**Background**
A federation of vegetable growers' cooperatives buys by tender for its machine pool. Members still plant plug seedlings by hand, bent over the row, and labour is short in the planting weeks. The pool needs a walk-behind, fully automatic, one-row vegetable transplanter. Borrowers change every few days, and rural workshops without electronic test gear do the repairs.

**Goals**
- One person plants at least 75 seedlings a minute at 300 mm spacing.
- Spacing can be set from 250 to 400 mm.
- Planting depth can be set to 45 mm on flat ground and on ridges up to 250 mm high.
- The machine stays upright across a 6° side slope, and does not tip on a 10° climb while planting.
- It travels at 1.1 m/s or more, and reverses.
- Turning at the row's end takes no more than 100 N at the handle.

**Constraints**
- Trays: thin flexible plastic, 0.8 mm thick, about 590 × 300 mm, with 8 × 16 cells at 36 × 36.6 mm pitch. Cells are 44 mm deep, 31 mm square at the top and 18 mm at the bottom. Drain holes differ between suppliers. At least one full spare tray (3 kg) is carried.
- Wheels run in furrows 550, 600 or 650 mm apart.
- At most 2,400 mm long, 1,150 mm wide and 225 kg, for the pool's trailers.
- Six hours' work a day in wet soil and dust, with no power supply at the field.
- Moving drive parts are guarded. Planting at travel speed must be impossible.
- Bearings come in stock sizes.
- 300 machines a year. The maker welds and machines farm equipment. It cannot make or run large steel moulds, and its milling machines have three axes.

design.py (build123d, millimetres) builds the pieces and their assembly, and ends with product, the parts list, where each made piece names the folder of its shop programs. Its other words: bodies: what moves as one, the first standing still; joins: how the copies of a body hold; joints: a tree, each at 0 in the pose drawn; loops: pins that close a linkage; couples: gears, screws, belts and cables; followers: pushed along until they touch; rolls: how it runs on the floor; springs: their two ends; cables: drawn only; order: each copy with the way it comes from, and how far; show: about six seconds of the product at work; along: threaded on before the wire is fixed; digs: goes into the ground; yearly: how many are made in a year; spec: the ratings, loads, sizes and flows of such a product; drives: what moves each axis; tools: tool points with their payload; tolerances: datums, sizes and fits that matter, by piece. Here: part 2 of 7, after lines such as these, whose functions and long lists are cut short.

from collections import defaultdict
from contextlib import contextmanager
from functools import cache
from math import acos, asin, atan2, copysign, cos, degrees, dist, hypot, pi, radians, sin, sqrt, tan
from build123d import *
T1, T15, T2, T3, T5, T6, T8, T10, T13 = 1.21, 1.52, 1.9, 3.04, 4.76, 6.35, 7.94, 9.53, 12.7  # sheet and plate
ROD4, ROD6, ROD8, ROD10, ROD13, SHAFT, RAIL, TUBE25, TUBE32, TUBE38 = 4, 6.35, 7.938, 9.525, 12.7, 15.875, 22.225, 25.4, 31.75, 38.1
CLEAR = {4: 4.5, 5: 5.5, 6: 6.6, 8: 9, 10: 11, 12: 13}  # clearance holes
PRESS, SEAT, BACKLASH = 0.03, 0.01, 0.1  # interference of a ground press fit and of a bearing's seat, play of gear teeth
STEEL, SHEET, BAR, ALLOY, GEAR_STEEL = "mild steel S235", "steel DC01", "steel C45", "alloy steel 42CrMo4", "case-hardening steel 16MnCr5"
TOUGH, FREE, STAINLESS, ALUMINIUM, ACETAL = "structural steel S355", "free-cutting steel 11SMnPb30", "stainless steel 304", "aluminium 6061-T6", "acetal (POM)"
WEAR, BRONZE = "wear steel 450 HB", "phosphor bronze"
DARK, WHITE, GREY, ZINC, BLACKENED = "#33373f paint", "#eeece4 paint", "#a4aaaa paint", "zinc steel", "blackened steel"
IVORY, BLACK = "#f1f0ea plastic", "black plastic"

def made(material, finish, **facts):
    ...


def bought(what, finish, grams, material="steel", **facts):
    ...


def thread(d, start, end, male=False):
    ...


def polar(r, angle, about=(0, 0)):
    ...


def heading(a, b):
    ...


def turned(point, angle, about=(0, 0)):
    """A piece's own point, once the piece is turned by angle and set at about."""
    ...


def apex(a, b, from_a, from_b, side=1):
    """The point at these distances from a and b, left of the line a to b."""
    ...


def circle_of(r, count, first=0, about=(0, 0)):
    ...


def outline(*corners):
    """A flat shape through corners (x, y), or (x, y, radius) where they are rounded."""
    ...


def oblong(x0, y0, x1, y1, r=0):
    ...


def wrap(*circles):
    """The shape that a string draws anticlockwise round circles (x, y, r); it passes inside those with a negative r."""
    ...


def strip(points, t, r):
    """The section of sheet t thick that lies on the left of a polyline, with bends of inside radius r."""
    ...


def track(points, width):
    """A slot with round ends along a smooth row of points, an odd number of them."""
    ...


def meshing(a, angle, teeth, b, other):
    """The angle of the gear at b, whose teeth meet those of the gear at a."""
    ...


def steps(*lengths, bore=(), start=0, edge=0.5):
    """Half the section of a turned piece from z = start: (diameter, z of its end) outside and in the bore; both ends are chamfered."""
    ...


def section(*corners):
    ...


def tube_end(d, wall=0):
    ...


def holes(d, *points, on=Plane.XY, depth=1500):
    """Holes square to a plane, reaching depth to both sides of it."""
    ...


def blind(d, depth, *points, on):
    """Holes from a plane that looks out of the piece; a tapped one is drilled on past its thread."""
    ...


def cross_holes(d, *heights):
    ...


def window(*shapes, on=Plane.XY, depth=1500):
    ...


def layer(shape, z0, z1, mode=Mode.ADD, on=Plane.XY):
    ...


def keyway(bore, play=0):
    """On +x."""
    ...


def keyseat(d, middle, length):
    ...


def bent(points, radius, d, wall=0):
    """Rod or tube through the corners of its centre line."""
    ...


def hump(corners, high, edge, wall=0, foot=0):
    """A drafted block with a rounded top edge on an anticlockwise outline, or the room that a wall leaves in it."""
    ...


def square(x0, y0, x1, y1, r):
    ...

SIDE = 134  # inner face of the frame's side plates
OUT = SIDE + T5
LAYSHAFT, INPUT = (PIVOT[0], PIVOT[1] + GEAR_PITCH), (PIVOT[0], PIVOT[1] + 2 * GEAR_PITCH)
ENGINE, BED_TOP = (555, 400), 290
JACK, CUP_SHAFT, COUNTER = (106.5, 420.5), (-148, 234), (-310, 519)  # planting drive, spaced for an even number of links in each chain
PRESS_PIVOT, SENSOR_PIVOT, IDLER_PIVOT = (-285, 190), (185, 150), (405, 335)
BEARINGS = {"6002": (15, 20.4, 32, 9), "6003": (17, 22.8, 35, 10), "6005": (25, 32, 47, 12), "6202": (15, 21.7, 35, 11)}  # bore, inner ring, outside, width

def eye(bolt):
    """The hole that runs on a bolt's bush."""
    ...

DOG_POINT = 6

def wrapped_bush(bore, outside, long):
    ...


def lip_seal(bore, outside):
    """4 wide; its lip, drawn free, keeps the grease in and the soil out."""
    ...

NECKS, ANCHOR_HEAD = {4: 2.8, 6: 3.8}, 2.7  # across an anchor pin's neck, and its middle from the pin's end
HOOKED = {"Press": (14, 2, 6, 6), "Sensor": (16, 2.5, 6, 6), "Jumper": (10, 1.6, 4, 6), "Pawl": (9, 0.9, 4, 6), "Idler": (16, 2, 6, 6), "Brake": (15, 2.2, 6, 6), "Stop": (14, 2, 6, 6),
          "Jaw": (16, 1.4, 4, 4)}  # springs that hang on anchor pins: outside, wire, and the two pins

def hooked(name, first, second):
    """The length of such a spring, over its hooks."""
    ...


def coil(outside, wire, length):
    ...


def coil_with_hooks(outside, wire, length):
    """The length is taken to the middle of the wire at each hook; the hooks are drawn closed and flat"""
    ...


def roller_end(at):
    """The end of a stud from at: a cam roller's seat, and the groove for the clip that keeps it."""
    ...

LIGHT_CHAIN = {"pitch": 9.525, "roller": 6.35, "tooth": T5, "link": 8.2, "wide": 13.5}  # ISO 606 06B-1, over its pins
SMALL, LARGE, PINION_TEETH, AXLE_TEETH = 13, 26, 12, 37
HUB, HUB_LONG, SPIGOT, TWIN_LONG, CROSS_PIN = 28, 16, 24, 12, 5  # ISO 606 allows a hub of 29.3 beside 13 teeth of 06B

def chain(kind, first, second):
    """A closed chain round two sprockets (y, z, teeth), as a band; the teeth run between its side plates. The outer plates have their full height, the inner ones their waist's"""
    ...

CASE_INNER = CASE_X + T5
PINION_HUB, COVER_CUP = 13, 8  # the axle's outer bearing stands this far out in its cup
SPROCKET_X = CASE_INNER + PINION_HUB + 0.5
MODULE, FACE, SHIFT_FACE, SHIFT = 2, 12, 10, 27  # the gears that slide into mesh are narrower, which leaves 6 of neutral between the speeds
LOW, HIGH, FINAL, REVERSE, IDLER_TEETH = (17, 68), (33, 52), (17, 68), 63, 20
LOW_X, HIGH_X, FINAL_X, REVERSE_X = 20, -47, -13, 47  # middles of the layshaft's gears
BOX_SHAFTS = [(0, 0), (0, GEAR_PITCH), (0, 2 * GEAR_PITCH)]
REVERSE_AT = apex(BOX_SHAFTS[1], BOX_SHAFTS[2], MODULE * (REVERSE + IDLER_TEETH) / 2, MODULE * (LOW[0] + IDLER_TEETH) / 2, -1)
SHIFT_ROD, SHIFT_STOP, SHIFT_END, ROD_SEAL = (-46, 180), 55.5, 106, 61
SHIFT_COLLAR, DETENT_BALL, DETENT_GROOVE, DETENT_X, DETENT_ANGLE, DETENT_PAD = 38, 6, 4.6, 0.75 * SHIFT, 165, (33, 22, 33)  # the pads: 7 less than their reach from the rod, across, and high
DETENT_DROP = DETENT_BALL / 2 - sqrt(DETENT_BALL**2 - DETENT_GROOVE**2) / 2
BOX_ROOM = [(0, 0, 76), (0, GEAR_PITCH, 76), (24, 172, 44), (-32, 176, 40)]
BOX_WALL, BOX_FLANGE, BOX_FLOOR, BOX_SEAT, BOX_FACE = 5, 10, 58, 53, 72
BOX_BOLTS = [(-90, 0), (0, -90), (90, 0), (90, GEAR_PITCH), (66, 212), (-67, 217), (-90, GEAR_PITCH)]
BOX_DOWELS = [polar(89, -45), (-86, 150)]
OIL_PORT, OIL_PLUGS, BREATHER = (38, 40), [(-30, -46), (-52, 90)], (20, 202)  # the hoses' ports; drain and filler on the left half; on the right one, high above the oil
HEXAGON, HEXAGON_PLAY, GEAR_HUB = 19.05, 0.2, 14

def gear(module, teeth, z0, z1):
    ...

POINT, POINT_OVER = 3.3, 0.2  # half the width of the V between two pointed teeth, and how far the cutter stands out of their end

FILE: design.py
POINT_FROM, POINT_BEHIND = 1.5, 3.1  # how far above the root the cutter's round end is centred; behind the cluster's small gear it must clear the hub


def root_radius(teeth):
    return MODULE * (teeth / 2 - 1.25)


def point_teeth(teeth, end, way, start=POINT_FROM):
    """Teeth that slide into mesh end in a roof of 90 degrees, and so turn each other into the gaps; way is 1 for the upper end and -1 for the lower."""
    root, wide = root_radius(teeth), POINT + POINT_OVER
    notch = Solid.extrude_taper(Pos(0, 0, POINT_OVER) * -wrap((root + start, 0, wide), (root + 3 * MODULE, 0, wide)), (0, 0, 0.3 - wide), 45)
    notches = [Pos(0, 0, end) * Rot(0, 0, 360 * (k + 0.5) / teeth) * Rot(90 - 90 * way, 0, 0) * notch for k in range(teeth)]
    for apart in (notches[:-1:2], notches[1:-1:2], notches[-1:]):
        add(apart, mode=Mode.SUBTRACT)


def box_half(hand, stock=0):
    """The casting, with its joint face on z = 0 and stock on the faces that are milled; hand -1 gives the left one."""
    flip = lambda row: [(hand * c[0], *c[1:]) for c in row][::hand]
    grown = lambda by: wrap(*[(x, y, r + by) for x, y, r in flip(BOX_ROOM)])
    drafted = lambda by, high: Solid.extrude_taper(Pos(0, 0, -stock) * grown(by + stock * tan(radians(2))), (0, 0, high + stock), 2)
    outside, room = drafted(BOX_WALL, BOX_FLOOR + BOX_WALL), drafted(0, BOX_FLOOR)
    body = outside.fillet(8, outside.faces().sort_by(Axis.Z)[-1].edges()).fuse(drafted(24, BOX_FLANGE))
    add(body.fillet(2, body.faces().filter_by(Plane.XY).sort_by(Axis.Z)[1].inner_wires()[0].edges()))
    reach, wide, high = DETENT_PAD
    pad = Solid.extrude_taper(Pos(*flip([SHIFT_ROD])[0], 1) * Rot(0, 0, 90 + hand * (DETENT_ANGLE - 90)) * oblong(20, -wide / 2, reach + 7, wide / 2, 4), (0, 0, high), 2)
    add(pad.fillet(2.5, pad.faces().sort_by(Axis.Z)[-1].edges()))
    add(room.fillet(3, room.faces().sort_by(Axis.Z)[-1].edges()), mode=Mode.SUBTRACT)
    for at, d in [(at, 46) for at in BOX_SHAFTS] + [(SHIFT_ROD, 28), (OIL_PORT, 26)] + ([(REVERSE_AT, 32), (BREATHER, 22)] if hand > 0 else [(at, 22) for at in OIL_PLUGS]):
        cast_boss((hand * at[0], at[1]), d, BOX_FLOOR + BOX_WALL, BOX_FACE, stock)
    for at, d, top in [(at, 44, BOX_SEAT) for at in BOX_SHAFTS] + [(SHIFT_ROD, 20, SHIFT_STOP)] + [(REVERSE_AT, 32, BOX_SEAT)] * (hand > 0):
        cast_boss((hand * at[0], at[1]), d, BOX_FLOOR, top, stock)
    return flip


def cast_boss(at, d, root, top, stock):
    """With draft, and a fillet at its root."""
    way, foot = copysign(1, top - root), d / 2 + 0.04 * abs(top - root)
    sunk, top = root - 0.05 * way, top + stock * way
    half = section((0, root - way), (foot + 3, root - way), (foot + 3, sunk), (foot, sunk, 2.2), (d / 2 - 0.04 * stock, top), (0, top))
    add(Pos(*at) * Solid.revolve(half, 360, Axis.Z))


def box_bores(flip):
    for at in BOX_SHAFTS:
        add(Pos(*at) * Solid.revolve(steps((35 - SEAT, BOX_SEAT + 10), (30, BOX_FACE), start=BOX_SEAT - 1, edge=0), 360, Axis.Z), mode=Mode.SUBTRACT)
    holes(CLEAR[8], *flip(BOX_BOLTS))
    holes(6, *flip(BOX_DOWELS))
    holes(12, *flip([SHIFT_ROD, OIL_PORT]))
    layer(Pos(*flip([SHIFT_ROD])[0]) * tube_end(19), ROD_SEAL, BOX_FACE, Mode.SUBTRACT)
    rod, pad = flip([SHIFT_ROD])[0], flip([polar(1, DETENT_ANGLE)])[0]
    layer(tube_end(10), 15, 48, Mode.SUBTRACT, Plane((*rod, DETENT_X), z_dir=(*pad, 0)))


@made("aluminium A356", "aluminium")
def make_right_gearbox_half():
    with BuildPart() as p:
        box_bores(box_half(1))
        holes(12, REVERSE_AT)
        holes(12, BREATHER, on=Plane.XY.offset(BOX_FACE), depth=25)
    return p.part


@made("aluminium A356", "aluminium")
def make_left_gearbox_half():
    with BuildPart() as p:
        box_bores(box_half(-1))
        holes(12, *[(-x, y) for x, y in OIL_PLUGS])
    return p.part


@bought("shaft seal 17 x 30 x 7", "black rubber", 6, "rubber NBR")
def make_shaft_seal():
    with BuildPart() as p:
        revolve(section((8.5, 4), (8.5, 6), (10, 7), (15, 7), (15, 0), (13.5, 0), (13.5, 5), (10, 5)))
    return p.part


@bought("sealing end cap 30 x 7", "black rubber", 6, "rubber NBR")
def make_bore_cap():
    """It shuts a bearing's bore where no shaft comes out"""
    with BuildPart() as p:
        revolve(section((0, 5), (0, 7), (15, 7), (15, 0), (13.5, 0), (13.5, 5)))
    return p.part


@bought("rod seal 12 x 19 x 3", "black rubber", 2, "rubber NBR")
def make_rod_seal():
    with BuildPart() as p:
        revolve(section((5.7, 0.5), (5.7, 2), (7, 3), (9.5, 3), (9.5, 0), (8.3, 0), (8.3, 1.8), (7, 1.8)))
    return p.part


@bought("magnetic screw plug M12 with sealing ring", ZINC, None, threads=[thread(12, (0, 0, 0), (0, 0, -12), True)])
def make_oil_plug():
    with BuildPart() as p:
        revolve(steps((12, 0), (18, 3), start=-12))
        layer(outline(*circle_of(13 / sqrt(3), 6)), 3, 9)
    return p.part


@bought("breather plug M12 with sintered filter", "brass", None, "brass", threads=[thread(12, (0, 0, 0), (0, 0, -10), True)])
def make_breather():
    with BuildPart() as p:
        revolve(steps((12, 0), (14, 14), start=-10))
        layer(outline(*circle_of(17 / sqrt(3), 6)), 0, 6)
        layer(tube_end(6), -10, 11, Mode.SUBTRACT)
    return p.part


PLUNGER_NAME, PLUNGER_FROM, PLUNGER_TO = "spring plunger M10 x 23 with ball 6, 24 to 45 N", SHIFT_COLLAR / 2 + 0.8, SHIFT_COLLAR / 2 + 23.8
BALL_AT = (SHIFT_COLLAR + DETENT_BALL) / 2 - DETENT_DROP


@bought(PLUNGER_NAME, BLACKENED, 9, threads=[thread(10, (0, 0, PLUNGER_FROM + 1), (0, 0, PLUNGER_TO), True)])
def make_detent_plunger():
    """Drawn from the shift rod's axis; its spring is inside it."""
    with BuildPart() as p:
        revolve(steps((10, PLUNGER_TO), start=PLUNGER_FROM, edge=1))
        revolve(steps((5.6, PLUNGER_FROM + 0.1), (DETENT_BALL + 0.1, BALL_AT + DETENT_BALL / 2 + DETENT_DROP + 0.2), start=PLUNGER_FROM, edge=0), mode=Mode.SUBTRACT)
        layer(outline(*circle_of(2.9, 6)), PLUNGER_TO - 4, PLUNGER_TO, Mode.SUBTRACT)
    return p.part


@bought(PLUNGER_NAME, "steel", None)
def make_detent_ball():
    with BuildPart() as p:
        with Locations((0, 0, BALL_AT)):
            Sphere(DETENT_BALL / 2)
    return p.part


BELT_X, VARIATOR_X, BOX_JOURNAL = -116, 100, 17 + SEAT
PULLEY_KEY = BELT_X + 8


@made(ALLOY, BLACKENED)
def make_input_shaft():
    with BuildPart() as p:
        revolve(steps((BOX_JOURNAL, -BOX_SEAT), (22.2, BOX_SEAT), (BOX_JOURNAL, BOX_SEAT + 10), start=BELT_X - 9))
        layer(Face(Wire.make_circle(15), [outline(*circle_of(HEXAGON / sqrt(3), 6)).outer_wire()]), -BOX_SEAT, BOX_SEAT, Mode.SUBTRACT)
        keyseat(17, PULLEY_KEY, 20)
    return p.part


@made(GEAR_STEEL, BLACKENED)
def make_cluster_gear():
    """It slides on the input shaft's hexagon: low gear as drawn, high to the left and reverse to the right, with neutral between them."""
    big = HIGH_X + SHIFT
    with BuildPart() as p:
        revolve(steps((28, LOW_X), start=big, edge=0))
        gear(MODULE, HIGH[0], big - SHIFT_FACE / 2, big + SHIFT_FACE / 2)
        gear(MODULE, LOW[0], LOW_X - SHIFT_FACE / 2, LOW_X + SHIFT_FACE / 2)
        window(outline(*circle_of((HEXAGON + HEXAGON_PLAY) / sqrt(3), 6)))
        point_teeth(HIGH[0], big - SHIFT_FACE / 2, -1)
        point_teeth(LOW[0], LOW_X + SHIFT_FACE / 2, 1)
        point_teeth(LOW[0], LOW_X - SHIFT_FACE / 2, -1, POINT_BEHIND)
    return p.part


@made(ALLOY, BLACKENED)
def make_layshaft():
    with BuildPart() as p:
        revolve(steps((BOX_JOURNAL, -BOX_SEAT), (20 + PRESS, HIGH_X + SHIFT_FACE / 2), (26, LOW_X - FACE / 2), (20 + PRESS, BOX_SEAT), (BOX_JOURNAL, VARIATOR_X + 21), start=-BOX_SEAT - 10))
        gear(MODULE, FINAL[0], FINAL_X - FACE / 2 - 1, FINAL_X + FACE / 2 + 1)
        for x in (HIGH_X, REVERSE_X):
            keyseat(20, x, 10)
        keyseat(20, LOW_X + GEAR_HUB / 2, 22)
        keyseat(17, VARIATOR_X, 20)
    return p.part


@made(ALLOY, BLACKENED)
def make_output_shaft():
    with BuildPart() as p:
        revolve(steps((BOX_JOURNAL, -BOX_SEAT), (22, FINAL_X - FACE / 2), (20 + PRESS, FINAL_X + FACE / 2 + GEAR_HUB), (19.5, BOX_SEAT), (BOX_JOURNAL, DOG_X), start=-DOG_X))
        keyseat(20, FINAL_X + GEAR_HUB / 2, 22)
        cross_holes(6, 7 - DOG_X, DOG_X - 7)
    return p.part


def keyed_gear(teeth, face=SHIFT_FACE):
    gear(MODULE, teeth, -face / 2, face / 2)
    holes(20, (0, 0))
    holes(round(0.32 * teeth), *circle_of(0.55 * teeth, 5, 36))
    keyway(20)


@made(GEAR_STEEL, BLACKENED)
def make_large_gear():
    with BuildPart() as p:
        layer(tube_end(32), 0, FACE / 2 + GEAR_HUB)
        keyed_gear(LOW[1], FACE)
        for way in (1, -1):
            point_teeth(LOW[1], way * FACE / 2, way)
    return p.part


@made(GEAR_STEEL, BLACKENED)
def make_high_gear():
    with BuildPart() as p:
        keyed_gear(HIGH[1])
        point_teeth(HIGH[1], SHIFT_FACE / 2, 1)
    return p.part


@made(GEAR_STEEL, BLACKENED)
def make_reverse_gear():
    with BuildPart() as p:
        keyed_gear(REVERSE)
    return p.part


@made(GEAR_STEEL, BLACKENED)
def make_reverse_idler():
    with BuildPart() as p:
        gear(MODULE, IDLER_TEETH, -SHIFT_FACE / 2, SHIFT_FACE / 2)
        holes(12.1, (0, 0))
        point_teeth(IDLER_TEETH, -SHIFT_FACE / 2, -1)
    return p.part


@made(ALLOY, BLACKENED)
def make_reverse_pin():
    with BuildPart() as p:
        revolve(steps((16, REVERSE_X - SHIFT_FACE / 2 - 0.3), (12 + PRESS, BOX_FACE + 0.05), (9, BOX_FACE + 1.25), (11.5, BOX_FACE + 4), start=REVERSE_X - SHIFT_FACE / 2 - 3))
    return p.part


@made(BAR, BLACKENED)
def make_shift_rod():
    """The cable's rod end screws into it."""
    with BuildPart() as p:
        revolve(steps((11.95, SHIFT_END), start=-91))
        cross_holes(4, HIGH_X + SHIFT)
        blind(5, 12, (0, 0), on=Plane.XY.offset(SHIFT_END))
    return p.part


@made(ALLOY, BLACKENED)
def make_shift_collar():
    """Its deep groove takes the rim of the cluster's large gear, and its ends stop on the gearbox's bosses.
    In each of the three speeds and the two neutrals, one of two sprung balls lies in one of its three small grooves."""
    end, middle, gap = SHIFT_STOP - SHIFT, HIGH_X + SHIFT, SHIFT_FACE / 2 + 0.4
    grooves = [size for k in (2, 1, 0) for size in ((SHIFT_COLLAR, DETENT_X - k * SHIFT / 2 - DETENT_GROOVE / 2), (SHIFT_COLLAR - 4, DETENT_X - k * SHIFT / 2 + DETENT_GROOVE / 2))]
    with BuildPart() as p:
        revolve(steps((SHIFT_COLLAR, middle - gap), (20, middle + gap), *grooves, (SHIFT_COLLAR, end), bore=[(12, end)], start=-end, edge=0.3))
        cross_holes(4, middle)
    return p.part


# ---------------------------------------------------------------- dog clutches: one for each wheel and one for planting
DOG_X, DOG_HIGH, DOG_D, DOG_GROOVE, DOG_LONG = 87, 6, 40, 27, 31  # root of the driving dogs; the sleeve's sizes count from there
PLANT_DOG_X, DOG_PLAY, FORK_REACH, FORK_TAIL, FORK_AWAY, FORK_TIP = 66, 2, 36, 40, 54, 4.9
DOG_TRAVEL = {"planting": 7, "right": 12, "left": 12}  # the dogs part at 5.5; under drive a steering cable gives 5 of its 13.3 by stretch and play
FORK_LEAN = {name: degrees(asin(travel / 2 / FORK_REACH)) for name, travel in DOG_TRAVEL.items()}  # each way from square to the shaft
HALF_SHAFT_SEAT, PULLEY_HUB, PULLEY_END, PULLEY_BUSH = 144, 30, 129, 20


def dogs(z0, z1, first):
    """Two dogs, each narrower than a quarter turn, so that they drop in."""
    for a in (first, first + 180):
        layer(Rot(0, 0, a) * (oblong(DOG_PLAY, DOG_PLAY, 30, 30) & tube_end(DOG_D, 8)), z0, z1)


@made(ALLOY, BLACKENED)
def make_dog_hub():
    with BuildPart() as p:
        revolve(steps((DOG_D, 0), bore=[(17.03, 0)], start=-14, edge=0))
        dogs(0, DOG_HIGH, 0)
        cross_holes(6, -7)
    return p.part


@made(ALLOY, BLACKENED)
def make_dog_sleeve():
    with BuildPart() as p:
        revolve(steps((DOG_D, DOG_GROOVE - 11.5), (25, DOG_GROOVE), (DOG_D + 4, DOG_LONG), bore=[(SHAFT + 0.085, DOG_LONG)], start=DOG_HIGH + 0.5, edge=0))
        dogs(0.5, DOG_HIGH + 0.5, 90)
        keyway(SHAFT, 0.1)
    return p.part


@made(ALLOY, BLACKENED)
def make_pulley_hub():
    """It turns freely on the jack shaft, on two bushes, until the planting clutch takes it."""
    with BuildPart() as p:
        revolve(steps((PULLEY_HUB, -10), (DOG_D, 0), bore=[(18, 0)], start=PLANT_DOG_X - PULLEY_END, edge=0))
        dogs(0, DOG_HIGH, 0)
        keyseat(PULLEY_HUB, PLANT_DOG_X - VARIATOR_X, 25)
    return p.part


@bought("wrapped bronze bush with PTFE lining ISO 3547, 16 x 18 x 20", "bronze", None, "bronze")
def make_pulley_bush():
    with BuildPart() as p:
        wrapped_bush(16, 18, PULLEY_BUSH)
    return p.part


@made(ACETAL, BLACK)
def make_dog_shroud():
    """Pressed on the driving hub, it reaches over the sleeve and keeps the soil off the dogs."""
    with BuildPart() as p:
        revolve(steps((DOG_D + 6, 15), bore=[(DOG_D - 0.1, 0), (DOG_D + 0.6, 15)], start=-10))
    return p.part


@made("spring steel", BLACKENED)
def make_clutch_spring():
    with BuildPart() as p:
        coil(20.6, 1.6, HALF_SHAFT_SEAT - DOG_X - DOG_LONG)
    return p.part


@made(WEAR, BLACKENED)
def make_clutch_fork():
    with BuildPart() as p:
        layer(wrap((-FORK_TAIL, 0, 6), (0, 0, 11), (FORK_REACH - 8, 0, 3.6), (0, 0, 11)), -T5 / 2, T5 / 2)
        layer(wrap((FORK_REACH - 8, 0, 3.5), (FORK_REACH, 0, FORK_TIP)), -T5 / 2, T5 / 2)
        holes(eye(6), (0, 0))
        holes(5, (-FORK_TAIL, 0))
    return p.part


@made(ALLOY, BLACKENED)
def make_half_shaft():
    with BuildPart() as p:
        revolve(steps((SHAFT, HALF_SHAFT_SEAT), (BOX_JOURNAL, CASE_INNER), (SHAFT, SPROCKET_X + T5), start=DOG_X + 1))
        keyseat(SHAFT, DOG_X + 19, 20)
        cross_holes(CROSS_PIN, SPROCKET_X - PINION_HUB / 2)
    return p.part


# ---------------------------------------------------------------- engine and belts
ENGINE_BOLTS = [(x, ENGINE[0] + y) for x in (-45, 85) for y in (-40, 60)]
ENGINE_PULLEY, INPUT_PULLEY, BELT_DEEP = 32, 64, 8  # radii under an A-section belt
# The white knob at the right rear corner sets the spacing: its screw draws a cable, a bell crank closes the layshaft's pulley, and the belt opens the sprung one.
# Closed, as drawn, the pitch radii are 50 and 39, for 200 between plants; opened by 8.3, in nine and a half turns, they are 32 and 57, for 450. Below 340 the throttle is eased, to keep to 90 plants a minute.
VARIATOR, VARIATOR_TOP, SPACING_BELT, FLANK = (46, 35), (54, 62), 22, tan(radians(13))  # radii under the belt, the sheaves' radii, and the belt's width and flanks
SHEAVE_TRAVEL, SHEAVE_SLEEVES, SHEAVE_CAP = (-8.3, 0), (28, 42), 25.6  # across the sleeves on which the loose sheaves slide; from the belt to the thrust cap
SPACING_OFF, SPACING_ARM, SPACING_NOSE, SPACING_EYE = 22, 15, 5, (-27, -17)  # the bell crank lies level: its pivot behind the shaft, its nose ahead of that, the nose's radius, and the cable's eye in (x, y)
IDLER_ARM, IDLER_TAIL, IDLER_ROLLER, IDLER_WIDE, IDLER_ANGLE, IDLER_SWING = 62, 33, 28, 20, 12, 36  # the main clutch
IDLER = polar(IDLER_ARM, IDLER_ANGLE, IDLER_PIVOT)
IDLER_HOOK, IDLER_ANCHOR = polar(34, 240, IDLER_PIVOT), (496, 243)  # a spring tightens the belt with 70 N, and follows it as it stretches
# The same lever slackens the belt and lets a spring wedge a block in the input pulley's groove: 7 Nm, which holds 15 degrees in high gear.
# At two thirds of its swing the belt is slack and the block still off, so that the cluster is free to turn into mesh
BRAKE_SEAT, BRAKE_BOLT, BRAKE_SWING, BRAKE_TAIL = 20, 82, 15, polar(54, 142.5)  # the block's bearing from the pulley, and its bolt's radius there
BRAKE_PIVOT, BRAKE_ANCHOR = turned((68, 60), BRAKE_SEAT, INPUT), (290, 400)
BRAKE_ARM, BRAKE_ANGLE = dist(BRAKE_PIVOT, polar(BRAKE_BOLT, BRAKE_SEAT, INPUT)), heading(BRAKE_PIVOT, polar(BRAKE_BOLT, BRAKE_SEAT, INPUT)) + BRAKE_SWING
BRAKE_HOOK = polar(42, BRAKE_ANGLE, BRAKE_PIVOT)
KEEPERS = [polar(ENGINE_PULLEY + BELT_DEEP + 10, a, ENGINE) for a in (50, -50)]  # they lift the slack belt out of the engine's pulley
ARM_FACE, PUMP_X, PUMP_SHAFT = 139, OUT + T5, 17  # inner face of the arms outside the left plate; outer face of the pump's plate, and how far the engine's shaft stands out of it
IDLER_SLOT, BRAKE_SLOT = [IDLER_ANGLE + a for a in (-IDLER_SWING, -18, 15)], [BRAKE_ANGLE - f * (BRAKE_SWING + 4) for f in (1, 0.5, 0)]  # bearings of the side plate's slots, with room for wear
BELT_OPENING, PUMP_PLATE_BOLTS = (497, 325, 520), [(520, 311), (620, 311), (476, 500)]  # the side plate's edge behind and under the engine's pulley, and its top there
AIR_CLEANER, RECOIL_SLOTS = (268, -88, 226), 18  # the middle of its floor: ahead of the shaft, below it, and to the right
FILLER = (-40, 575)  # the tank's cap stands through the hood
ENGINE_NAME = "four-stroke petrol motor 98 cc, 1.6 kW at 1,800 rpm, with 2:1 reduction, tank, muffler and recoil starter"


@bought(ENGINE_NAME, "#1f2326 paint", 13000, "aluminium", threads=[thread(8, (y - ENGINE[0], BED_TOP - ENGINE[1], x), (y - ENGINE[0], BED_TOP - ENGINE[1] + 15, x)) for x, y in ENGINE_BOLTS])
def make_engine():
    """Drawn about its shaft; the cylinder leans forward."""
    base = BED_TOP - ENGINE[1]
    with BuildPart() as p:
        layer(oblong(-54, base, 74, base + 15), -58, 108)
        crankcase = outline((-28, base + 6), (48, base + 6), (48, -70, 10), (80, -40, 40), (80, 75, 50), (-78, 75, 70), (-78, -50, 60), (-28, -70, 10))
        layer(crankcase, -72, 100)
        lean = Plane((0, 0, 20), x_dir=(0, 0, 1), z_dir=(*polar(1, 12), 0))
        layer(tube_end(72), 60, 200, on=lean)
        for k in range(7):
            layer(oblong(-56, -52, 56, 52, 34), 100 + 14 * k, 104 + 14 * k, on=lean)
        add(lean.offset(196).location * hump(square(-40, -40, 40, 40, 22), 39, 14))  # rocker cover
        scroll = Solid.extrude(Pos(0, 0, 98) * wrap((0, 0, 100), (140, 25, 56)), (0, 0, 82))
        add(scroll.fillet(22, scroll.faces().sort_by(Axis.Z)[-1].edges()))  # fan housing
        revolve(section((0, 178), (78, 178), (78, 186), (75, 187), (70, 234, 22), (46, 237), (44, 244, 4), (0, 246)))  # recoil starter, with a ring of air slots
        for a in range(0, 360, 360 // RECOIL_SLOTS):
            layer(wrap((*polar(56, a), 3.5), (*polar(76, a), 4.5)), 200, 240, Mode.SUBTRACT)
        layer(Pos(205, 20) * tube_end(44), 50, 135)  # carburettor
        bent([(205, 20, 130), (205, 20, 175), (AIR_CLEANER[0], AIR_CLEANER[1] + 36, AIR_CLEANER[2])], 24, 30)
        upright = Plane(AIR_CLEANER, x_dir=(1, 0, 0), z_dir=(0, 1, 0)).location
        add(upright * Pos(0, 0, 58) * FLIP * hump(square(-48, -32, 48, 32, 31), 58, 16))  # air cleaner: an oval bowl with ribs, and its lid
        add([upright * Pos(*at, 16) * Solid.make_cylinder(5, 42) for at in ((-45, 0), (45, 0), *[(x, y) for x in (-15, 15) for y in (-29, 29)])])
        add(upright * Pos(0, 0, 58) * hump(square(-53, -37, 60, 37, 36), 24, 12))
        add(Pos(0, 0, -130) * hump(square(130, 10, 250, 110, 44), 100, 24))  # muffler
        add(Pos(0, 0, -85) * hump(square(-80, 70, 110, 215, 48), 230, 30))  # tank
        for d, foot, top in ((40, 200, 284), (52, 282, 300)):
            layer(Pos(FILLER[1] - ENGINE[0], FILLER[0]) * tube_end(d), -top, -foot, on=Plane.XZ)
        holes(18.2, (0, 0), on=Plane.XY.offset(-72), depth=30)
        holes(8, *[(y - ENGINE[0], x) for x, y in ENGINE_BOLTS], on=Plane.XZ.offset(-base), depth=16)
    return p.part


@bought(ENGINE_NAME, "steel", None)
def make_engine_shaft():
    with BuildPart() as p:
        revolve(steps((17, -76), (18, -42.2), start=0.5 - PUMP_X - PUMP_SHAFT))
        keyseat(17, PULLEY_KEY, 20)
        keyseat(17, -PUMP_X - 8, 8)
    return p.part


def pulley(r, bore, half, groove, hub_to, top=None):
    """The belt's underside lies at radius r; a set screw bears on the shaft."""
    top, web = top or r + BELT_DEEP, min(r - 6, 16)
    revolve(section((bore / 2, -half), (top, -half), (top, -groove), (r, 2.5 - groove), (r, groove - 2.5), (top, groove), (top, half), (r - 5, half), (r - 5, 4 - half),
                    (max(web, bore / 2 + 7), 4 - half), (max(web, bore / 2 + 7), hub_to), (bore / 2, hub_to)))
    keyway(bore)
    layer(Pos(0, hub_to - 6) * tube_end(6), 0, 24, Mode.SUBTRACT, Plane.XZ)


def set_screw_hole(bore, z):
    return [thread(6, (0, -bore / 2 - 7, z), (0, -bore / 2, z))]


def belt(half, *wheels):
    """Round pulleys (y, z, r), and past those with a negative r by its back; its V is drawn square"""
    layer(wrap(*[(y, z, r + BELT_DEEP * (r > 0)) for y, z, r in wheels]), -half, half)
    window(wrap(*[(y, z, r - BELT_DEEP * (r < 0)) for y, z, r in wheels]))


@bought("V-belt pulley A 72, bore 17", BLACKENED, 330, "cast iron", threads=set_screw_hole(17, 17))
def make_engine_pulley():
    with BuildPart() as p:
        pulley(ENGINE_PULLEY, 17, 9, 7.5, 23)
    return p.part


@bought("V-belt pulley A 136, bore 17", BLACKENED, 750, "cast iron", threads=set_screw_hole(17, 17))
def make_input_pulley():
    with BuildPart() as p:
        pulley(INPUT_PULLEY, 17, 9, 7.5, 23)
    return p.part


@bought("V-belt A 31", "black rubber", 90, "rubber CR")
def make_main_belt():
    with BuildPart() as p:
        belt(5, (*INPUT, INPUT_PULLEY), (*IDLER, -IDLER_ROLLER), (*ENGINE, ENGINE_PULLEY))
    return p.part


SPACING_NAME, SPRUNG_NAME = "variable-speed pulley 108, bore 17, with splined sliding sheave and ball thrust cap", "spring-loaded variable-speed pulley 124, bore 30"


def sheave(k, way):
    """The corners of one cone of the k-th variable pulley, from its sleeve round its rim to its back; z is from the belt's middle."""
    inner, top = SHEAVE_SLEEVES[k] / 2 + 0.05 * (way < 0), VARIATOR_TOP[k]
    flank = lambda r: SPACING_BELT / 2 + FLANK * (r - VARIATOR[k] - BELT_DEEP)
    return [(r, way * z) for r, z in ((inner, flank(inner)), (top, flank(top)), (top, flank(top) + 2.5), (inner + 8, flank(inner + 8) + 6))]


def fixed_sheave(k, bore, sleeve_to, hub_to):
    cone, boss = sheave(k, 1), bore / 2 + 7
    revolve(section((bore / 2, -sleeve_to), (cone[0][0], -sleeve_to), *cone, (boss, cone[-1][1]), (boss, hub_to), (bore / 2, hub_to)))
    keyway(bore)
    layer(Pos(0, hub_to - 6) * tube_end(6), 0, 24, Mode.SUBTRACT, Plane.XZ)


@bought(SPACING_NAME, "aluminium", 350, "aluminium", threads=set_screw_hole(17, 18))
def make_spacing_pulley():
    with BuildPart() as p:
        fixed_sheave(0, 17, 21.5, 24)
    return p.part


@bought(SPACING_NAME, "aluminium", 300, "aluminium")
def make_sliding_sheave():
    """The cap on its thrust bearing, which stands still under the bell crank, is drawn in one with it"""
    cone = sheave(0, -1)
    (bore, _), (_, back) = cone[0], cone[-1]
    with BuildPart() as p:
        revolve(section(*cone, (bore + 4, back), (bore + 4, -SHEAVE_CAP, 2), (0, -SHEAVE_CAP), (0, 4 - SHEAVE_CAP), (bore, 4 - SHEAVE_CAP)))
    return p.part


@bought(SPRUNG_NAME, "aluminium", 450, "aluminium", threads=set_screw_hole(PULLEY_HUB, 22))
def make_sprung_pulley():
    with BuildPart() as p:
        fixed_sheave(1, PULLEY_HUB, 22, 28)
    return p.part


@bought(SPRUNG_NAME, "aluminium", 400, "aluminium")
def make_sprung_sheave():
    """The pulley's own diaphragm spring presses it on the belt."""
    cone = sheave(1, -1)
    with BuildPart() as p:
        revolve(section(*cone, (cone[-1][0], -21.5, 2), (cone[0][0], -21.5)))
    return p.part


@bought("variable-speed belt 22 x 8 x 750", "black rubber", 140, "rubber CR")
def make_spacing_belt():
    path, top = wrap((*LAYSHAFT, VARIATOR[0]), (*JACK, VARIATOR[1])).outer_wire(), SPACING_BELT / 2
    start = path @ 0
    out = start - min((Vector(*at) for at in (LAYSHAFT, JACK)), key=lambda at: (start - at).length)
    with BuildPart() as p:
        sweep(Plane(start, x_dir=out, z_dir=path % 0) * outline((0, FLANK * BELT_DEEP - top), (BELT_DEEP, -top), (BELT_DEEP, top), (0, top - FLANK * BELT_DEEP)), path)
    return p.part

@made(WEAR, BLACKENED)
def make_spacing_crank():
    """Its nose bears on the sliding sheave's cap, and the belt keeps it there; both arms reach in through the side plate."""
    with BuildPart() as p:
        for end in ((VARIATOR_X + SHEAVE_CAP + SPACING_NOSE - SPACING_PIVOT[0], SPACING_ARM, SPACING_NOSE), (*SPACING_EYE, 6.3)):
            layer(wrap((0, 0, 9), end), -T5 / 2, T5 / 2)
        holes(eye(6), (0, 0))
        holes(5, SPACING_EYE)
    return p.part


@made(TOUGH, ZINC)
def make_idler_arm():
    """Drawn as it stands with a new belt tight. The cable pushes it off; the slot lets it go on by 15 degrees as the belt wears. Its fan shuts the side plate's slot."""
    roller, hook = polar(IDLER_ARM, IDLER_ANGLE), (IDLER_HOOK[0] - IDLER_PIVOT[0], IDLER_HOOK[1] - IDLER_PIVOT[1])
    slot = [polar(IDLER_TAIL, 90 + IDLER_SWING / 2 - a) for a in (0, 7.5, 15)]
    with BuildPart() as p:
        for ends in ([(*polar(IDLER_ARM, a), 12) for a in IDLER_SLOT], [(*roller, 12)], [(*hook, 8)], [(*at, 7) for at in slot[::-1]]):
            extrude(wrap((0, 0, 14), *ends), T5)
        holes(eye(8), (0, 0))
        holes(10.2, roller)
        holes(6, hook)
        window(track(slot, 5))
    return p.part


@made(TOUGH, ZINC)
def make_brake_arm():
    """Drawn as the cable holds it off; its fan shuts the side plate's slot."""
    with BuildPart() as p:
        for ends in ([(*polar(BRAKE_ARM, a), 11) for a in BRAKE_SLOT], [(*BRAKE_TAIL, 7)]):
            extrude(wrap((0, 0, 14), *ends), T5)
        holes(eye(8), (0, 0))
        holes(8.2, polar(BRAKE_ARM, BRAKE_ANGLE))
        holes(6, polar(dist(BRAKE_PIVOT, BRAKE_HOOK), BRAKE_ANGLE))
        holes(5, BRAKE_TAIL)
    return p.part


def on_pins(x, hook, anchor, anchor_x):
    return (x, *hook), (anchor_x, *anchor)


IDLER_SPRING = on_pins(ANCHOR_HEAD - ARM_FACE - 20, IDLER_HOOK, IDLER_ANCHOR, ANCHOR_HEAD - SIDE - 20)
BRAKE_SPRING = on_pins(ANCHOR_HEAD - ARM_FACE - 16, BRAKE_HOOK, BRAKE_ANCHOR, ANCHOR_HEAD - SIDE - 20)


@made("spring steel", BLACKENED)
def make_idler_spring():
    with BuildPart() as p:
        coil_with_hooks(*HOOKED["Idler"][:2], hooked("Idler", *IDLER_SPRING))
    return p.part


@made("spring steel", BLACKENED)
def make_brake_spring():
    with BuildPart() as p:
        coil_with_hooks(*HOOKED["Brake"][:2], hooked("Brake", *BRAKE_SPRING))
    return p.part


@bought("moulded friction brake block for an A-section pulley", "#5a4a3a plastic", 25, "bakelite")
def make_brake_block():
    """Drawn about the pulley's axis, as it lies on both flanks of the groove."""
    low, top = INPUT_PULLEY + 1.6, INPUT_PULLEY + BELT_DEEP
    half = [(low, 5.5), (top, 7.5), (top + 2, 7.5), (top + 2, 9), (BRAKE_BOLT + 9, 9)]
    with BuildPart() as p:
        revolve(Rot(0, 0, -13) * section(*half, *[(r, -z) for r, z in half[::-1]]), revolution_arc=26)
        holes(8.4, (BRAKE_BOLT, 0))
    return p.part


IDLER_NAME = "flat idler pulley 56 x 20 with ball bearing, bore 10"


@bought(IDLER_NAME, ZINC, 130)
def make_idler_roller():
    with BuildPart() as p:
        revolve(steps((2 * IDLER_ROLLER, IDLER_WIDE - 0.5), bore=[(19.4, IDLER_WIDE - 0.5)], start=0.5))
    return p.part


@bought(IDLER_NAME, "steel", 30)
def make_idler_core():
    with BuildPart() as p:
        revolve(steps((19, IDLER_WIDE), bore=[(10.1, IDLER_WIDE)], edge=0.3))
    return p.part


# ---------------------------------------------------------------- hydraulics
VALVE, VALVE_THICK, VALVE_BOLTS, VALVE_PORT = (235, 474), 28, [(-12.5, -8), (12.5, -8)], 25
SPOOL, BONNET, SPOOL_TRAVEL = (22, VALVE_THICK / 2), 85, {"sensor": 14.5, "lift": 9.5}  # up, and out of its section's face; each cable's casing is anchored in a bonnet
VALVE_NAME = ("stacking valve G1/4, 100 bar, with cable kits and carry-over: one 3/3 section with three detents, "
              "and one 3/3 follow-up section with a balanced spool and no centring spring, open at 2 of its 14.5 each way")
PUMP_NAME, PUMP_BOLTS, PUMP_PORTS, PUMP_TOP = "gear pump 0.8 cc, 100 bar, with externally drained relief valve and flexible coupling", [(-30, 0), (30, 0)], (-12, 12), 33
RELIEF_PORT = (-28, 15, 34)  # its mouth, on the pump's rear side
DEPTH_PIVOT, DEPTH_ARM, DEPTH_REACH = (118, 212), 58, 28  # the depth lever moves the casing of the ridge roller's cable, and so sets the height at which the valve rests
LEVEL_NAME = "rotary 4/3 valve G1/4, open centre, with load check and oil damper; spool on ball bearings, spindle 8 sealed at tank pressure"
LEVEL_VALVE, LEVEL_BOLTS, LEVEL_NOSE, LEVEL_SPINDLE, LEVEL_HUB, LEVEL_PIN = (720, 258), [(-15, 0), (15, 0)], 48, 8, 16, 3
PENDULUM_X, PENDULUM, PENDULUM_WEIGHT, PENDULUM_SWING = 84, 94, (76.2, 130), 6  # 5 kg hang plumb and turn the valve with 0.08 Nm a degree, until the body stands level
LOCK_NAME, LOCK_BELOW, LOCK_GAP, LOCK_PIN, LOCK_TRAVEL = "index plunger M10 with rest position, pin 5", 36, 2, 5, 6  # let go, it fixes the pendulum with the valve shut


def banjo(*ways):
    revolve(steps((12, 0), (19, 11), start=-12))
    layer(outline(*circle_of(9, 6)), 11, 14)
    for way in ways:
        layer(Pos(0, 5.5) * tube_end(9), *sorted((0, way * 22)), on=Plane.YZ)


@bought("double banjo union M12 for two 1/4 inch hoses", ZINC, None, threads=[thread(12, (0, 0, 0), (0, 0, -12), True)])
def make_double_oil_union():
    with BuildPart() as p:
        banjo(1, -1)
    return p.part


@bought(PUMP_NAME, "aluminium", 800, "aluminium", threads=[thread(12, (PUMP_PORTS[0], -PUMP_TOP, 34), (PUMP_PORTS[0], 10 - PUMP_TOP, 34))])
def make_pump():
    """On the engine's shaft, so that the body can be lifted with the main clutch off."""
    with BuildPart() as p:
        extrude(wrap((-30, 0, 8), (0, 0, 20), (30, 0, 8), (0, 0, 20)), 8)
        layer(oblong(-21, -26, 21, 26, 10), 8, 52)
        for x in PUMP_PORTS:
            layer(Pos(x, 34) * tube_end(17), 0, PUMP_TOP, on=Plane.XZ)
        layer(Pos(*RELIEF_PORT[1:]) * tube_end(14), RELIEF_PORT[0], 0, on=Plane.YZ)
        layer(Pos(PUMP_PORTS[0], 34) * tube_end(12), PUMP_TOP - 10, PUMP_TOP, Mode.SUBTRACT, Plane.XZ)
        holes(26.2, (0, 0), depth=22)
        holes(CLEAR[6], *PUMP_BOLTS)
    return p.part


@bought(PUMP_NAME, "steel", None)
def make_pump_shaft():
    with BuildPart() as p:
        revolve(steps((26, 21.8), bore=[(17.1, PUMP_SHAFT), (0, 21.8)], start=0.3, edge=0))
        layer(oblong(0, -2.5, 10.8, 2.5), 0, PUMP_SHAFT, Mode.SUBTRACT)
    return p.part


@bought(VALVE_NAME, BLACKENED, 900, "cast iron")
def make_lift_valve():
    """One section of two. Two ports stand on it and one under it; the pump's oil passes from one section to the next through their faces."""
    with BuildPart() as p:
        extrude(oblong(-40, -25, 40, 32, 4), VALVE_THICK)
        for x in (-VALVE_PORT, VALVE_PORT):
            layer(Pos(x, VALVE_THICK / 2) * tube_end(14), -40, 33 * (x < 0), on=Plane.XZ)
        layer(Pos(*SPOOL) * tube_end(16), -BONNET, -30, on=Plane.YZ)
        layer(Pos(*SPOOL) * tube_end(10.1), 10 - BONNET, -20, Mode.SUBTRACT, Plane.YZ)
        layer(Pos(*SPOOL) * tube_end(5.5), -BONNET, -20, Mode.SUBTRACT, Plane.YZ)
        holes(CLEAR[6], *VALVE_BOLTS)
    return p.part


@bought(VALVE_NAME, "chrome", None)
def make_valve_spool():
    with BuildPart() as p:
        layer(tube_end(10), 10 - BONNET + SPOOL_TRAVEL["sensor"], -20 - SPOOL_TRAVEL["sensor"], on=Plane.YZ)
    return p.part


STRAINER = 42


@bought("in-line suction strainer M12, 125 micron", "aluminium", 60, "aluminium", threads=[thread(12, (0, 0, 0), (0, 0, -9), True)])
def make_suction_strainer():
    with BuildPart() as p:
        revolve(steps((12, 0), (24, STRAINER - 8), (12, STRAINER), start=-9))
    return p.part


@bought(LEVEL_NAME, BLACKENED, 700, "aluminium", threads=[thread(6, (*at, 0), (*at, 14)) for at in LEVEL_BOLTS])
def make_levelling_valve():
    """Two ports stand on it for the cylinder, and two behind it for the supply and the return."""
    axis = SIDE - PENDULUM_X
    with BuildPart() as p:
        extrude(oblong(-25, -20, 25, 20, 4), axis + 22)
        for z in (axis - 24, axis):
            layer(Pos(0, z) * tube_end(14), 0, 28, on=Plane.XZ)
            layer(Pos(0, z) * tube_end(14), -33, 0, on=Plane.YZ)
        layer(Pos(0, axis) * tube_end(LEVEL_SPINDLE + 0.1), -15, 25, Mode.SUBTRACT, Plane.YZ)
        holes(6, *LEVEL_BOLTS, depth=14)
    return p.part


@bought(LEVEL_NAME, "steel", None)
def make_levelling_spindle():
    with BuildPart() as p:
        revolve(steps((LEVEL_SPINDLE, LEVEL_NOSE + 14.8)))
        cross_holes(LEVEL_PIN, T5 + HUB_LONG / 2)
    return p.part


@made(STEEL, ZINC)
def make_pendulum_hub():
    with BuildPart() as p:
        revolve(steps((LEVEL_HUB - 2, T5), (LEVEL_HUB, T5 + HUB_LONG), bore=[(LEVEL_SPINDLE + 0.03, T5 + HUB_LONG)]))
        cross_holes(LEVEL_PIN, T5 + HUB_LONG / 2)
    return p.part


@made(STEEL, ZINC)
def make_pendulum_arm():
    with BuildPart() as p:
        extrude(wrap((0, 0, 18), (0, -PENDULUM, PENDULUM_WEIGHT[0] / 2 + 6)), T5)
        holes(LEVEL_HUB - 1.8, (0, 0))
        holes(PENDULUM_WEIGHT[0] + 0.3, (0, -PENDULUM))
        holes(LOCK_PIN + 0.3, (0, -LOCK_BELOW))
    return p.part


@made(STEEL, ZINC)
def make_pendulum_weight():
    d, long = PENDULUM_WEIGHT
    with BuildPart() as p:
        layer(tube_end(d), (T5 - long) / 2, (T5 + long) / 2)
    return p.part


@made(STEEL, DARK)
def make_lock_lug():
    with BuildPart() as p:
        extrude(outline((-13, -13, 12), (SIDE - PENDULUM_X, -13), (SIDE - PENDULUM_X, 13), (-13, 13, 12)), T10)
        holes(10, (0, 0))
    return p.part


@bought(LOCK_NAME, ZINC, None, threads=[thread(10, (0, 0, T10), (0, 0, 0), True)])
def make_pendulum_lock():
    with BuildPart() as p:
        revolve(steps((10, T10 + 1)))
        layer(outline(*circle_of(12 / sqrt(3), 6)), T10, T10 + 6)
        holes(LOCK_PIN + 0.1, (0, 0))
    return p.part


@bought(LOCK_NAME, BLACK, None)
def make_lock_pin():
    """Drawn back, as it rests while the body levels itself."""
    with BuildPart() as p:
        revolve(steps((LOCK_PIN, T10 + 6 + LOCK_TRAVEL), (18, T10 + 20 + LOCK_TRAVEL)))
    return p.part


@made(STEEL, DARK)
def make_depth_arm():
    with BuildPart() as p:
        extrude(wrap((-DEPTH_ARM, 0, 7), (0, 0, 12), (DEPTH_REACH, 0, 10), (0, 0, 12)), T5)
        holes(eye(6), (0, 0))
        holes(5, (-DEPTH_ARM, 0))
    return p.part


# ================================================================ planting drive
# Two linked cases turn opposite ways and carry the cup upright on a loop 320 high and 80 long. Both are packed with grease and closed on sealant.
# Timing: gears, cams and sprockets are pressed or welded in jigs that set a tooth or lobe to the cross hole, as drawn; the chains go on with the cup at the top.
SPROCKET_PLANE, COUNTER_PLANE, JACK_END = 163, 201, 186  # inner faces of the sprockets
SMALL_GEAR, BIG_GEAR, CASE_MODULE, CASE_FACE = 20, 40, 1.5, 10
FIRST_ARM, SECOND_ARM = 60, 100
FIRST_X, SECOND_X, CASE_FLOOR, CASE_DEEP = 100, 67, 14, 26  # inner faces of the two cases
GEAR_Z = CASE_FLOOR + 1
PAIR = lambda a, b: CASE_MODULE * (a + b) / 2
FIRST_IDLER = apex((0, 0), (FIRST_ARM, 0), PAIR(BIG_GEAR, SMALL_GEAR), PAIR(SMALL_GEAR, SMALL_GEAR))
SECOND_IDLER = apex((0, 0), (SECOND_ARM, 0), PAIR(SMALL_GEAR, BIG_GEAR), PAIR(BIG_GEAR, BIG_GEAR))
FIRST_ROOM = [(0, 0, 33), (FIRST_ARM, 0, 18), (*FIRST_IDLER, 18)]
SECOND_ROOM = [(0, 0, 18), (SECOND_ARM, 0, 33), (*SECOND_IDLER, 33)]
FIRST_SCREWS = [polar(38, 130), polar(38, -130), (38, -28), polar(23, 30, (FIRST_ARM, 0))]
SECOND_SCREWS = [polar(23, 160), (40, -29), polar(38, -60, (SECOND_ARM, 0)), polar(38, 75, (SECOND_ARM, 0)), polar(38, 100, SECOND_IDLER)]
CAM_SCREWS = circle_of(27.5, 3, 0, (SECOND_ARM, 0))
SUN_BARREL, SUN_TO, SUN_SCREWS_X, SECOND_BARREL = 42, 160, 147.5, 25
FIRST_SEAL, SECOND_SEAL, ELBOW_END, NEEDLES = 52, 32, 14, (15, 21, 12)  # outsides of the covers' seals; the elbow shaft's pressed end; drawn cup HK 1512
CARRIER_FROM, CARRIER_BARREL, CARRIER_FLANGE = 54, 42, 4  # the housing of the cup's two bearings
ELBOW, CUP = polar(FIRST_ARM, 90, CUP_SHAFT), polar(FIRST_ARM + SECOND_ARM, 90, CUP_SHAFT)  # at the top of the stroke
first_idler, second_idler = turned(FIRST_IDLER, 90, CUP_SHAFT), turned(SECOND_IDLER, 90, ELBOW)
first_idler_angle, second_idler_angle = meshing(ELBOW, 90, SMALL_GEAR, first_idler, SMALL_GEAR), meshing(CUP, 90, BIG_GEAR, second_idler, BIG_GEAR)
SUN_ANGLE = meshing(first_idler, first_idler_angle, SMALL_GEAR, CUP_SHAFT, BIG_GEAR)


def case_outline(room, screws):
    """Round the gears' room and the screws, whichever stands farther out."""
    circles = [(x, y, r + 4) for x, y, r in room] + [(*s, 5) for s in screws]
    return wrap(*dict.fromkeys(max(circles, key=lambda c: turned(c[:2], -a)[0] + c[2]) for a in range(360)))


def rotary_case(room, screws, idler, shaft):
    layer(case_outline(room, screws), 0, CASE_DEEP)
    layer(wrap(*room), CASE_FLOOR, CASE_DEEP, Mode.SUBTRACT)
    holes(8, idler)
    blind(4, 11, *screws, on=Plane.XY.offset(CASE_DEEP))
    holes(shaft, (0, 0))


def rotary_cover(room, screws, idler):
    layer(case_outline(room, screws), 0, T3)
    holes(8.2, idler)
    holes(CLEAR[4], *screws)


@made(ALUMINIUM, "aluminium")
def make_first_case():
    with BuildPart() as p:
        rotary_case(FIRST_ROOM, FIRST_SCREWS, FIRST_IDLER, 15)
        cross_holes(CROSS_PIN, CASE_FLOOR / 2)
        holes(SECOND_BARREL, (FIRST_ARM, 0))
        layer(Pos(0, CASE_FLOOR / 2) * tube_end(6), FIRST_ARM, FIRST_ARM + 40, Mode.SUBTRACT, Plane.YZ)
    return p.part


@made(ALUMINIUM, "aluminium")
def make_second_case():
    with BuildPart() as p:
        rotary_case(SECOND_ROOM, SECOND_SCREWS, SECOND_IDLER, ELBOW_END)
        holes(CARRIER_BARREL, (SECOND_ARM, 0))
        holes(4, *CAM_SCREWS)
        cross_holes(CROSS_PIN, CASE_FLOOR / 2)
    return p.part


@made(STEEL, ZINC)
def make_first_cover():
    with BuildPart() as p:
        rotary_cover(FIRST_ROOM, FIRST_SCREWS, FIRST_IDLER)
        holes(FIRST_SEAL, (0, 0))
    return p.part


@made(STEEL, ZINC)
def make_second_cover():
    with BuildPart() as p:
        rotary_cover(SECOND_ROOM, SECOND_SCREWS, SECOND_IDLER)
        holes(SECOND_SEAL, (0, 0))
    return p.part


@bought("sealing ring G 42 x 52 x 4", "black rubber", None, "rubber NBR")
def make_first_seal():
    with BuildPart() as p:
        lip_seal(SUN_BARREL - 1, FIRST_SEAL + 0.1)
    return p.part


@bought("sealing ring G 25 x 32 x 4", "black rubber", None, "rubber NBR")
def make_second_seal():
    with BuildPart() as p:
        lip_seal(SECOND_BARREL - 0.8, SECOND_SEAL + 0.1)
    return p.part


@bought("drawn cup needle roller bearing HK 1512, 15 x 21 x 12", "steel", 11)
def make_needle_bearing():
    """Its needles are drawn as one ring with the cup"""
    bore, outside, wide = NEEDLES
    with BuildPart() as p:
        revolve(steps((outside + 0.04, wide), bore=[(bore + 0.03, wide)], edge=0.3))
    return p.part


@made(STEEL, ZINC)
def make_carrier_housing():
    """It holds the cup's two bearings apart, and clamps the jaws' cam on the second case."""
    wide, end = BEARINGS["6202"][3], SECOND_X + CASE_FLOOR
    with BuildPart() as p:
        revolve(steps((CARRIER_BARREL - 0.02, SECOND_X - T6 - CARRIER_FLANGE), (64, SECOND_X - T6), (CARRIER_BARREL - 0.02, end), bore=[(35 - SEAT, CARRIER_FROM + wide), (30, end - wide), (35 - SEAT, end)], start=CARRIER_FROM))
        holes(CLEAR[4], *[(x - SECOND_ARM, y) for x, y in CAM_SCREWS])
    return p.part


@made(GEAR_STEEL, BLACKENED)
def make_first_sun():
    """It stands still in the frame and carries the cup shaft's bearings; a screw's point in its side keeps the cup upright."""
    long = SUN_TO - FIRST_X - GEAR_Z
    with BuildPart() as p:
        gear(CASE_MODULE, BIG_GEAR, 0, CASE_FACE)
        revolve(steps((SUN_BARREL - 0.03, long), edge=0))
        revolve(steps((32 - SEAT, 9), (27, long - 9), (32 - SEAT, long), edge=0), mode=Mode.SUBTRACT)
        blind(DOG_POINT + 0.1, 2.5, (0, 0), on=Plane((*polar(SUN_BARREL / 2, 90 - SUN_ANGLE), SUN_SCREWS_X - FIRST_X - GEAR_Z), z_dir=(*polar(1, 90 - SUN_ANGLE), 0)))
    return p.part


@made(GEAR_STEEL, BLACKENED)
def make_second_sun():
    """It is fast in the first case, and the elbow shaft runs in it on two needle bearings."""
    with BuildPart() as p:
        gear(CASE_MODULE, SMALL_GEAR, 0, CASE_FACE)
        revolve(steps((SECOND_BARREL + 2 * PRESS, FIRST_X - SECOND_X - 1), edge=0))
        holes(NEEDLES[1], (0, 0))
    return p.part


@made(GEAR_STEEL, BLACKENED)
def make_elbow_shaft():
    gear_at = FIRST_X - SECOND_X + GEAR_Z
    with BuildPart() as p:
        revolve(steps((ELBOW_END + PRESS, CASE_FLOOR), (NEEDLES[0], gear_at - 0.8), (24, gear_at + 1), edge=0))
        gear(CASE_MODULE, SMALL_GEAR, gear_at, gear_at + CASE_FACE)
        cross_holes(CROSS_PIN, CASE_FLOOR / 2)
    return p.part


@made(GEAR_STEEL, BLACKENED)
def make_small_idler():
    with BuildPart() as p:
        gear(CASE_MODULE, SMALL_GEAR, 0, CASE_FACE + 1.4)
        holes(10.1, (0, 0))
    return p.part


@made(GEAR_STEEL, BLACKENED)
def make_big_idler():
    with BuildPart() as p:
        gear(CASE_MODULE, BIG_GEAR, 0, CASE_FACE + 1.4)
        holes(10.1, (0, 0))
    return p.part


@made(ALLOY, BLACKENED)
def make_idler_pin():
    """Its shoulders lie between the case's floor and the cover."""
    with BuildPart() as p:
        revolve(steps((8 + PRESS, CASE_FLOOR), (10, CASE_DEEP - 0.1), (7.95, CASE_DEEP + T3), start=1))
    return p.part


@made(GEAR_STEEL, BLACKENED)
def make_carrier_gear():
    with BuildPart() as p:
        gear(CASE_MODULE, BIG_GEAR, 0, CASE_FACE)
        holes(14.96, (0, 0))
        keyway(15)
    return p.part


@made(ALLOY, BLACKENED)
def make_cup_shaft():
    with BuildPart() as p:
        revolve(steps((15 + PRESS, FIRST_X + CASE_FLOOR), (15 + SEAT, COUNTER_PLANE + T5), start=FIRST_X))
        cross_holes(CROSS_PIN, FIRST_X + CASE_FLOOR / 2, SPROCKET_PLANE + T5 + HUB_LONG / 2, COUNTER_PLANE - HUB_LONG / 2)
    return p.part


RING_GROOVE, RING_GROOVE_WIDE, RING_D, RING_THICK = 14.94, 1, 19.5, 0.89  # ASME B18.27 for a 5/8 inch shaft
JACK_RING_X = PLANT_DOG_X - 2.6  # inside the dogs, a ring and a washer keep the pulley's hub from following the sleeve


@made(BAR, BLACKENED)
def make_jack_shaft():
    with BuildPart() as p:
        revolve(steps((SHAFT, JACK_RING_X), (RING_GROOVE, JACK_RING_X + RING_GROOVE_WIDE), (SHAFT, JACK_END), start=-JACK_END, edge=0))
        keyseat(SHAFT, PLANT_DOG_X - 19, 20)
        cross_holes(CROSS_PIN, *[s * (SPROCKET_PLANE + T5 + HUB_LONG / 2) for s in (1, -1)], SPRING_SEAT - T5 - HUB_LONG / 2)
    return p.part


@bought("external retaining ring (circlip) ASME B18.27, 5/8 inch", BLACKENED, None, "spring steel")
def make_retaining_ring():
    with BuildPart() as p:
        extrude(tube_end(RING_D, (RING_D - RING_GROOVE) / 2), RING_THICK)
        window(oblong(0, -1, RING_D, 1))
    return p.part


SPRING_SEAT = PLANT_DOG_X - (HALF_SHAFT_SEAT - DOG_X)


@bought("roller chain 06B-1, 86 links", BLACKENED, None)
def make_cup_chain():
    with BuildPart() as p:
        chain(LIGHT_CHAIN, (*JACK, SMALL), (*CUP_SHAFT, LARGE))
    return p.part


@bought("roller chain 06B-1, 86 links", BLACKENED, None)
def make_picker_chain():
    with BuildPart() as p:
        chain(LIGHT_CHAIN, (*JACK, SMALL), (*CRANK, LARGE))
    return p.part


@bought("roller chain 06B-1, 82 links", BLACKENED, None)
def make_table_chain():
    with BuildPart() as p:
        chain(LIGHT_CHAIN, (*CUP_SHAFT, SMALL), (*COUNTER, SMALL))
    return p.part


# ---------------------------------------------------------------- cup, drawn about the carrier's shaft
CARRIER_X, JAW_TOP, JAW_LONG, JAW_MOUTH, JAW_TIP = 48, 12, 142, 36, 6
JAW_PIN, JAW_ROLLER, JAW_LINK, JAW_SPRING = (48, 10), (-34, -26), (0, 10), (27, -52)
JAW_OPEN = ((175, 0), (210, 18), (290, 18), (335, 0))  # degrees of the jaws against degrees of the cycle; their tips part by nearly 90
JAW_BORE, JAW_TUBE_FROM, REAR_ARM_X, FRONT_ARM_X, JAW_ROLLER_X = 10, -30, 36.7, 43.6, SECOND_X - 7.4
JAW_LINK_BORE, JAW_FORK = 7.91, 8.8  # the link pin is pressed into the rear arm, and slides in the front arm's fork
JAW_ANCHORS = {-1: REAR_ARM_X + 2, 1: FRONT_ARM_X}  # where the spring's pins begin, in the rear and the front arm
JAW_HOOKS = [(x + 10 - ANCHOR_HEAD, CUP[0] + way * JAW_SPRING[0], CUP[1] + JAW_SPRING[1]) for way, x in JAW_ANCHORS.items()]  # the necks of the spring's two pins
FUNNEL, FUNNEL_BEND = [(30, 4), (32, 4), (33, 18), (CARRIER_X - T1, 46), (CARRIER_X - T1, 56)], 2  # steep, with only a curled edge at its throat; a plug measures 40 over its corners


@made(STEEL, WHITE)
def make_cup_carrier():
    with BuildPart() as p:
        extrude(outline((-14, -14, 12), (14, -14, 12), (JAW_PIN[0] + 9, 0, 8), (JAW_PIN[0] + 9, 20, 8), (14, 56, 6), (-14, 56, 6), (-JAW_PIN[0] - 9, 20, 8), (-JAW_PIN[0] - 9, 0, 8)), T5)
        holes(15.2, (0, 0))
        holes(CLEAR[6], JAW_PIN, (-JAW_PIN[0], JAW_PIN[1]))
    return p.part


@made(TOUGH, WHITE)
def make_carrier_shaft():
    with BuildPart() as p:
        revolve(steps((15, CARRIER_X + T5), (19, CARRIER_FROM), (15 + SEAT, SECOND_X + GEAR_Z + CASE_FACE), start=CARRIER_X))
        keyseat(15, SECOND_X + GEAR_Z + 4.5, 8)
    return p.part


@made(SHEET, WHITE)
def make_funnel():
    with BuildPart() as p:
        revolve(Plane.XZ * strip(FUNNEL[::-1], T1, FUNNEL_BEND))
    return p.part


def jaw_cone(less=0):
    """The whole beak, with its mouth on z = 0 and its tip below."""
    return Solid.revolve(section((0, 1), (JAW_MOUTH - less, 1), (JAW_MOUTH - less, -14, 60), (JAW_TIP - less, -JAW_LONG + 2, 5 - less), (0, -JAW_LONG + less)), 360, Axis.Z)


@made(STAINLESS, "stainless steel")
def make_jaw():
    with BuildPart() as p:
        add(jaw_cone())
        add(jaw_cone(T1), mode=Mode.SUBTRACT)
        layer(oblong(0.2, -50, 50, 50), -JAW_LONG - 1, 0, Mode.INTERSECT)
    return p.part


@made(STAINLESS, "stainless steel")
def make_jaw_saddle():
    with BuildPart() as p:
        extrude(oblong(22, -26, JAW_PIN[0] - SHAFT / 2, 26), T3)
        holes(2 * JAW_MOUTH, (0, 0))
    return p.part


@made(STAINLESS, "stainless steel")
def make_jaw_hinge():
    with BuildPart() as p:
        revolve(steps((SHAFT, CARRIER_X - 0.2), bore=[(JAW_BORE, CARRIER_X - 0.2)], start=JAW_TUBE_FROM))
    return p.part


@made(STAINLESS, "stainless steel")
def make_rear_jaw_arm():
    """Thick, because the cam's roller stands off it and twists it, as both jaws push the soil aside."""
    pin = (-JAW_PIN[0], JAW_PIN[1])
    with BuildPart() as p:
        extrude(wrap((*pin, 13), (-JAW_SPRING[0], JAW_SPRING[1], 7.5), (-22, -8, -9), (*JAW_LINK, 8)), T6)
        holes(SHAFT + 0.2, pin)
        holes(6.2, JAW_ROLLER)
        holes(JAW_LINK_BORE, JAW_LINK)
        holes(4, (-JAW_SPRING[0], JAW_SPRING[1]))
    return p.part


@made(STAINLESS, "stainless steel")
def make_front_jaw_arm():
    with BuildPart() as p:
        extrude(wrap((*JAW_PIN, 13), (-4, JAW_LINK[1], 9), (22, -8, -9), (*JAW_SPRING, 6)), T3)
        holes(SHAFT + 0.2, JAW_PIN)
        window(wrap((-20, JAW_LINK[1], JAW_FORK / 2), (1, JAW_LINK[1], JAW_FORK / 2)))
        holes(4, JAW_SPRING)
    return p.part


@made(STAINLESS, "stainless steel")
def make_jaw_stud():
    with BuildPart() as p:
        revolve(steps((6, REAR_ARM_X + T6), (ROD13, JAW_ROLLER_X - 1), (8, JAW_ROLLER_X), *roller_end(JAW_ROLLER_X), start=REAR_ARM_X, edge=0.3))
    return p.part


@made("stainless steel 304", "stainless steel")
def make_jaw_spring():
    with BuildPart() as p:
        coil_with_hooks(*HOOKED["Jaw"][:2], hooked("Jaw", *JAW_HOOKS))
    return p.part
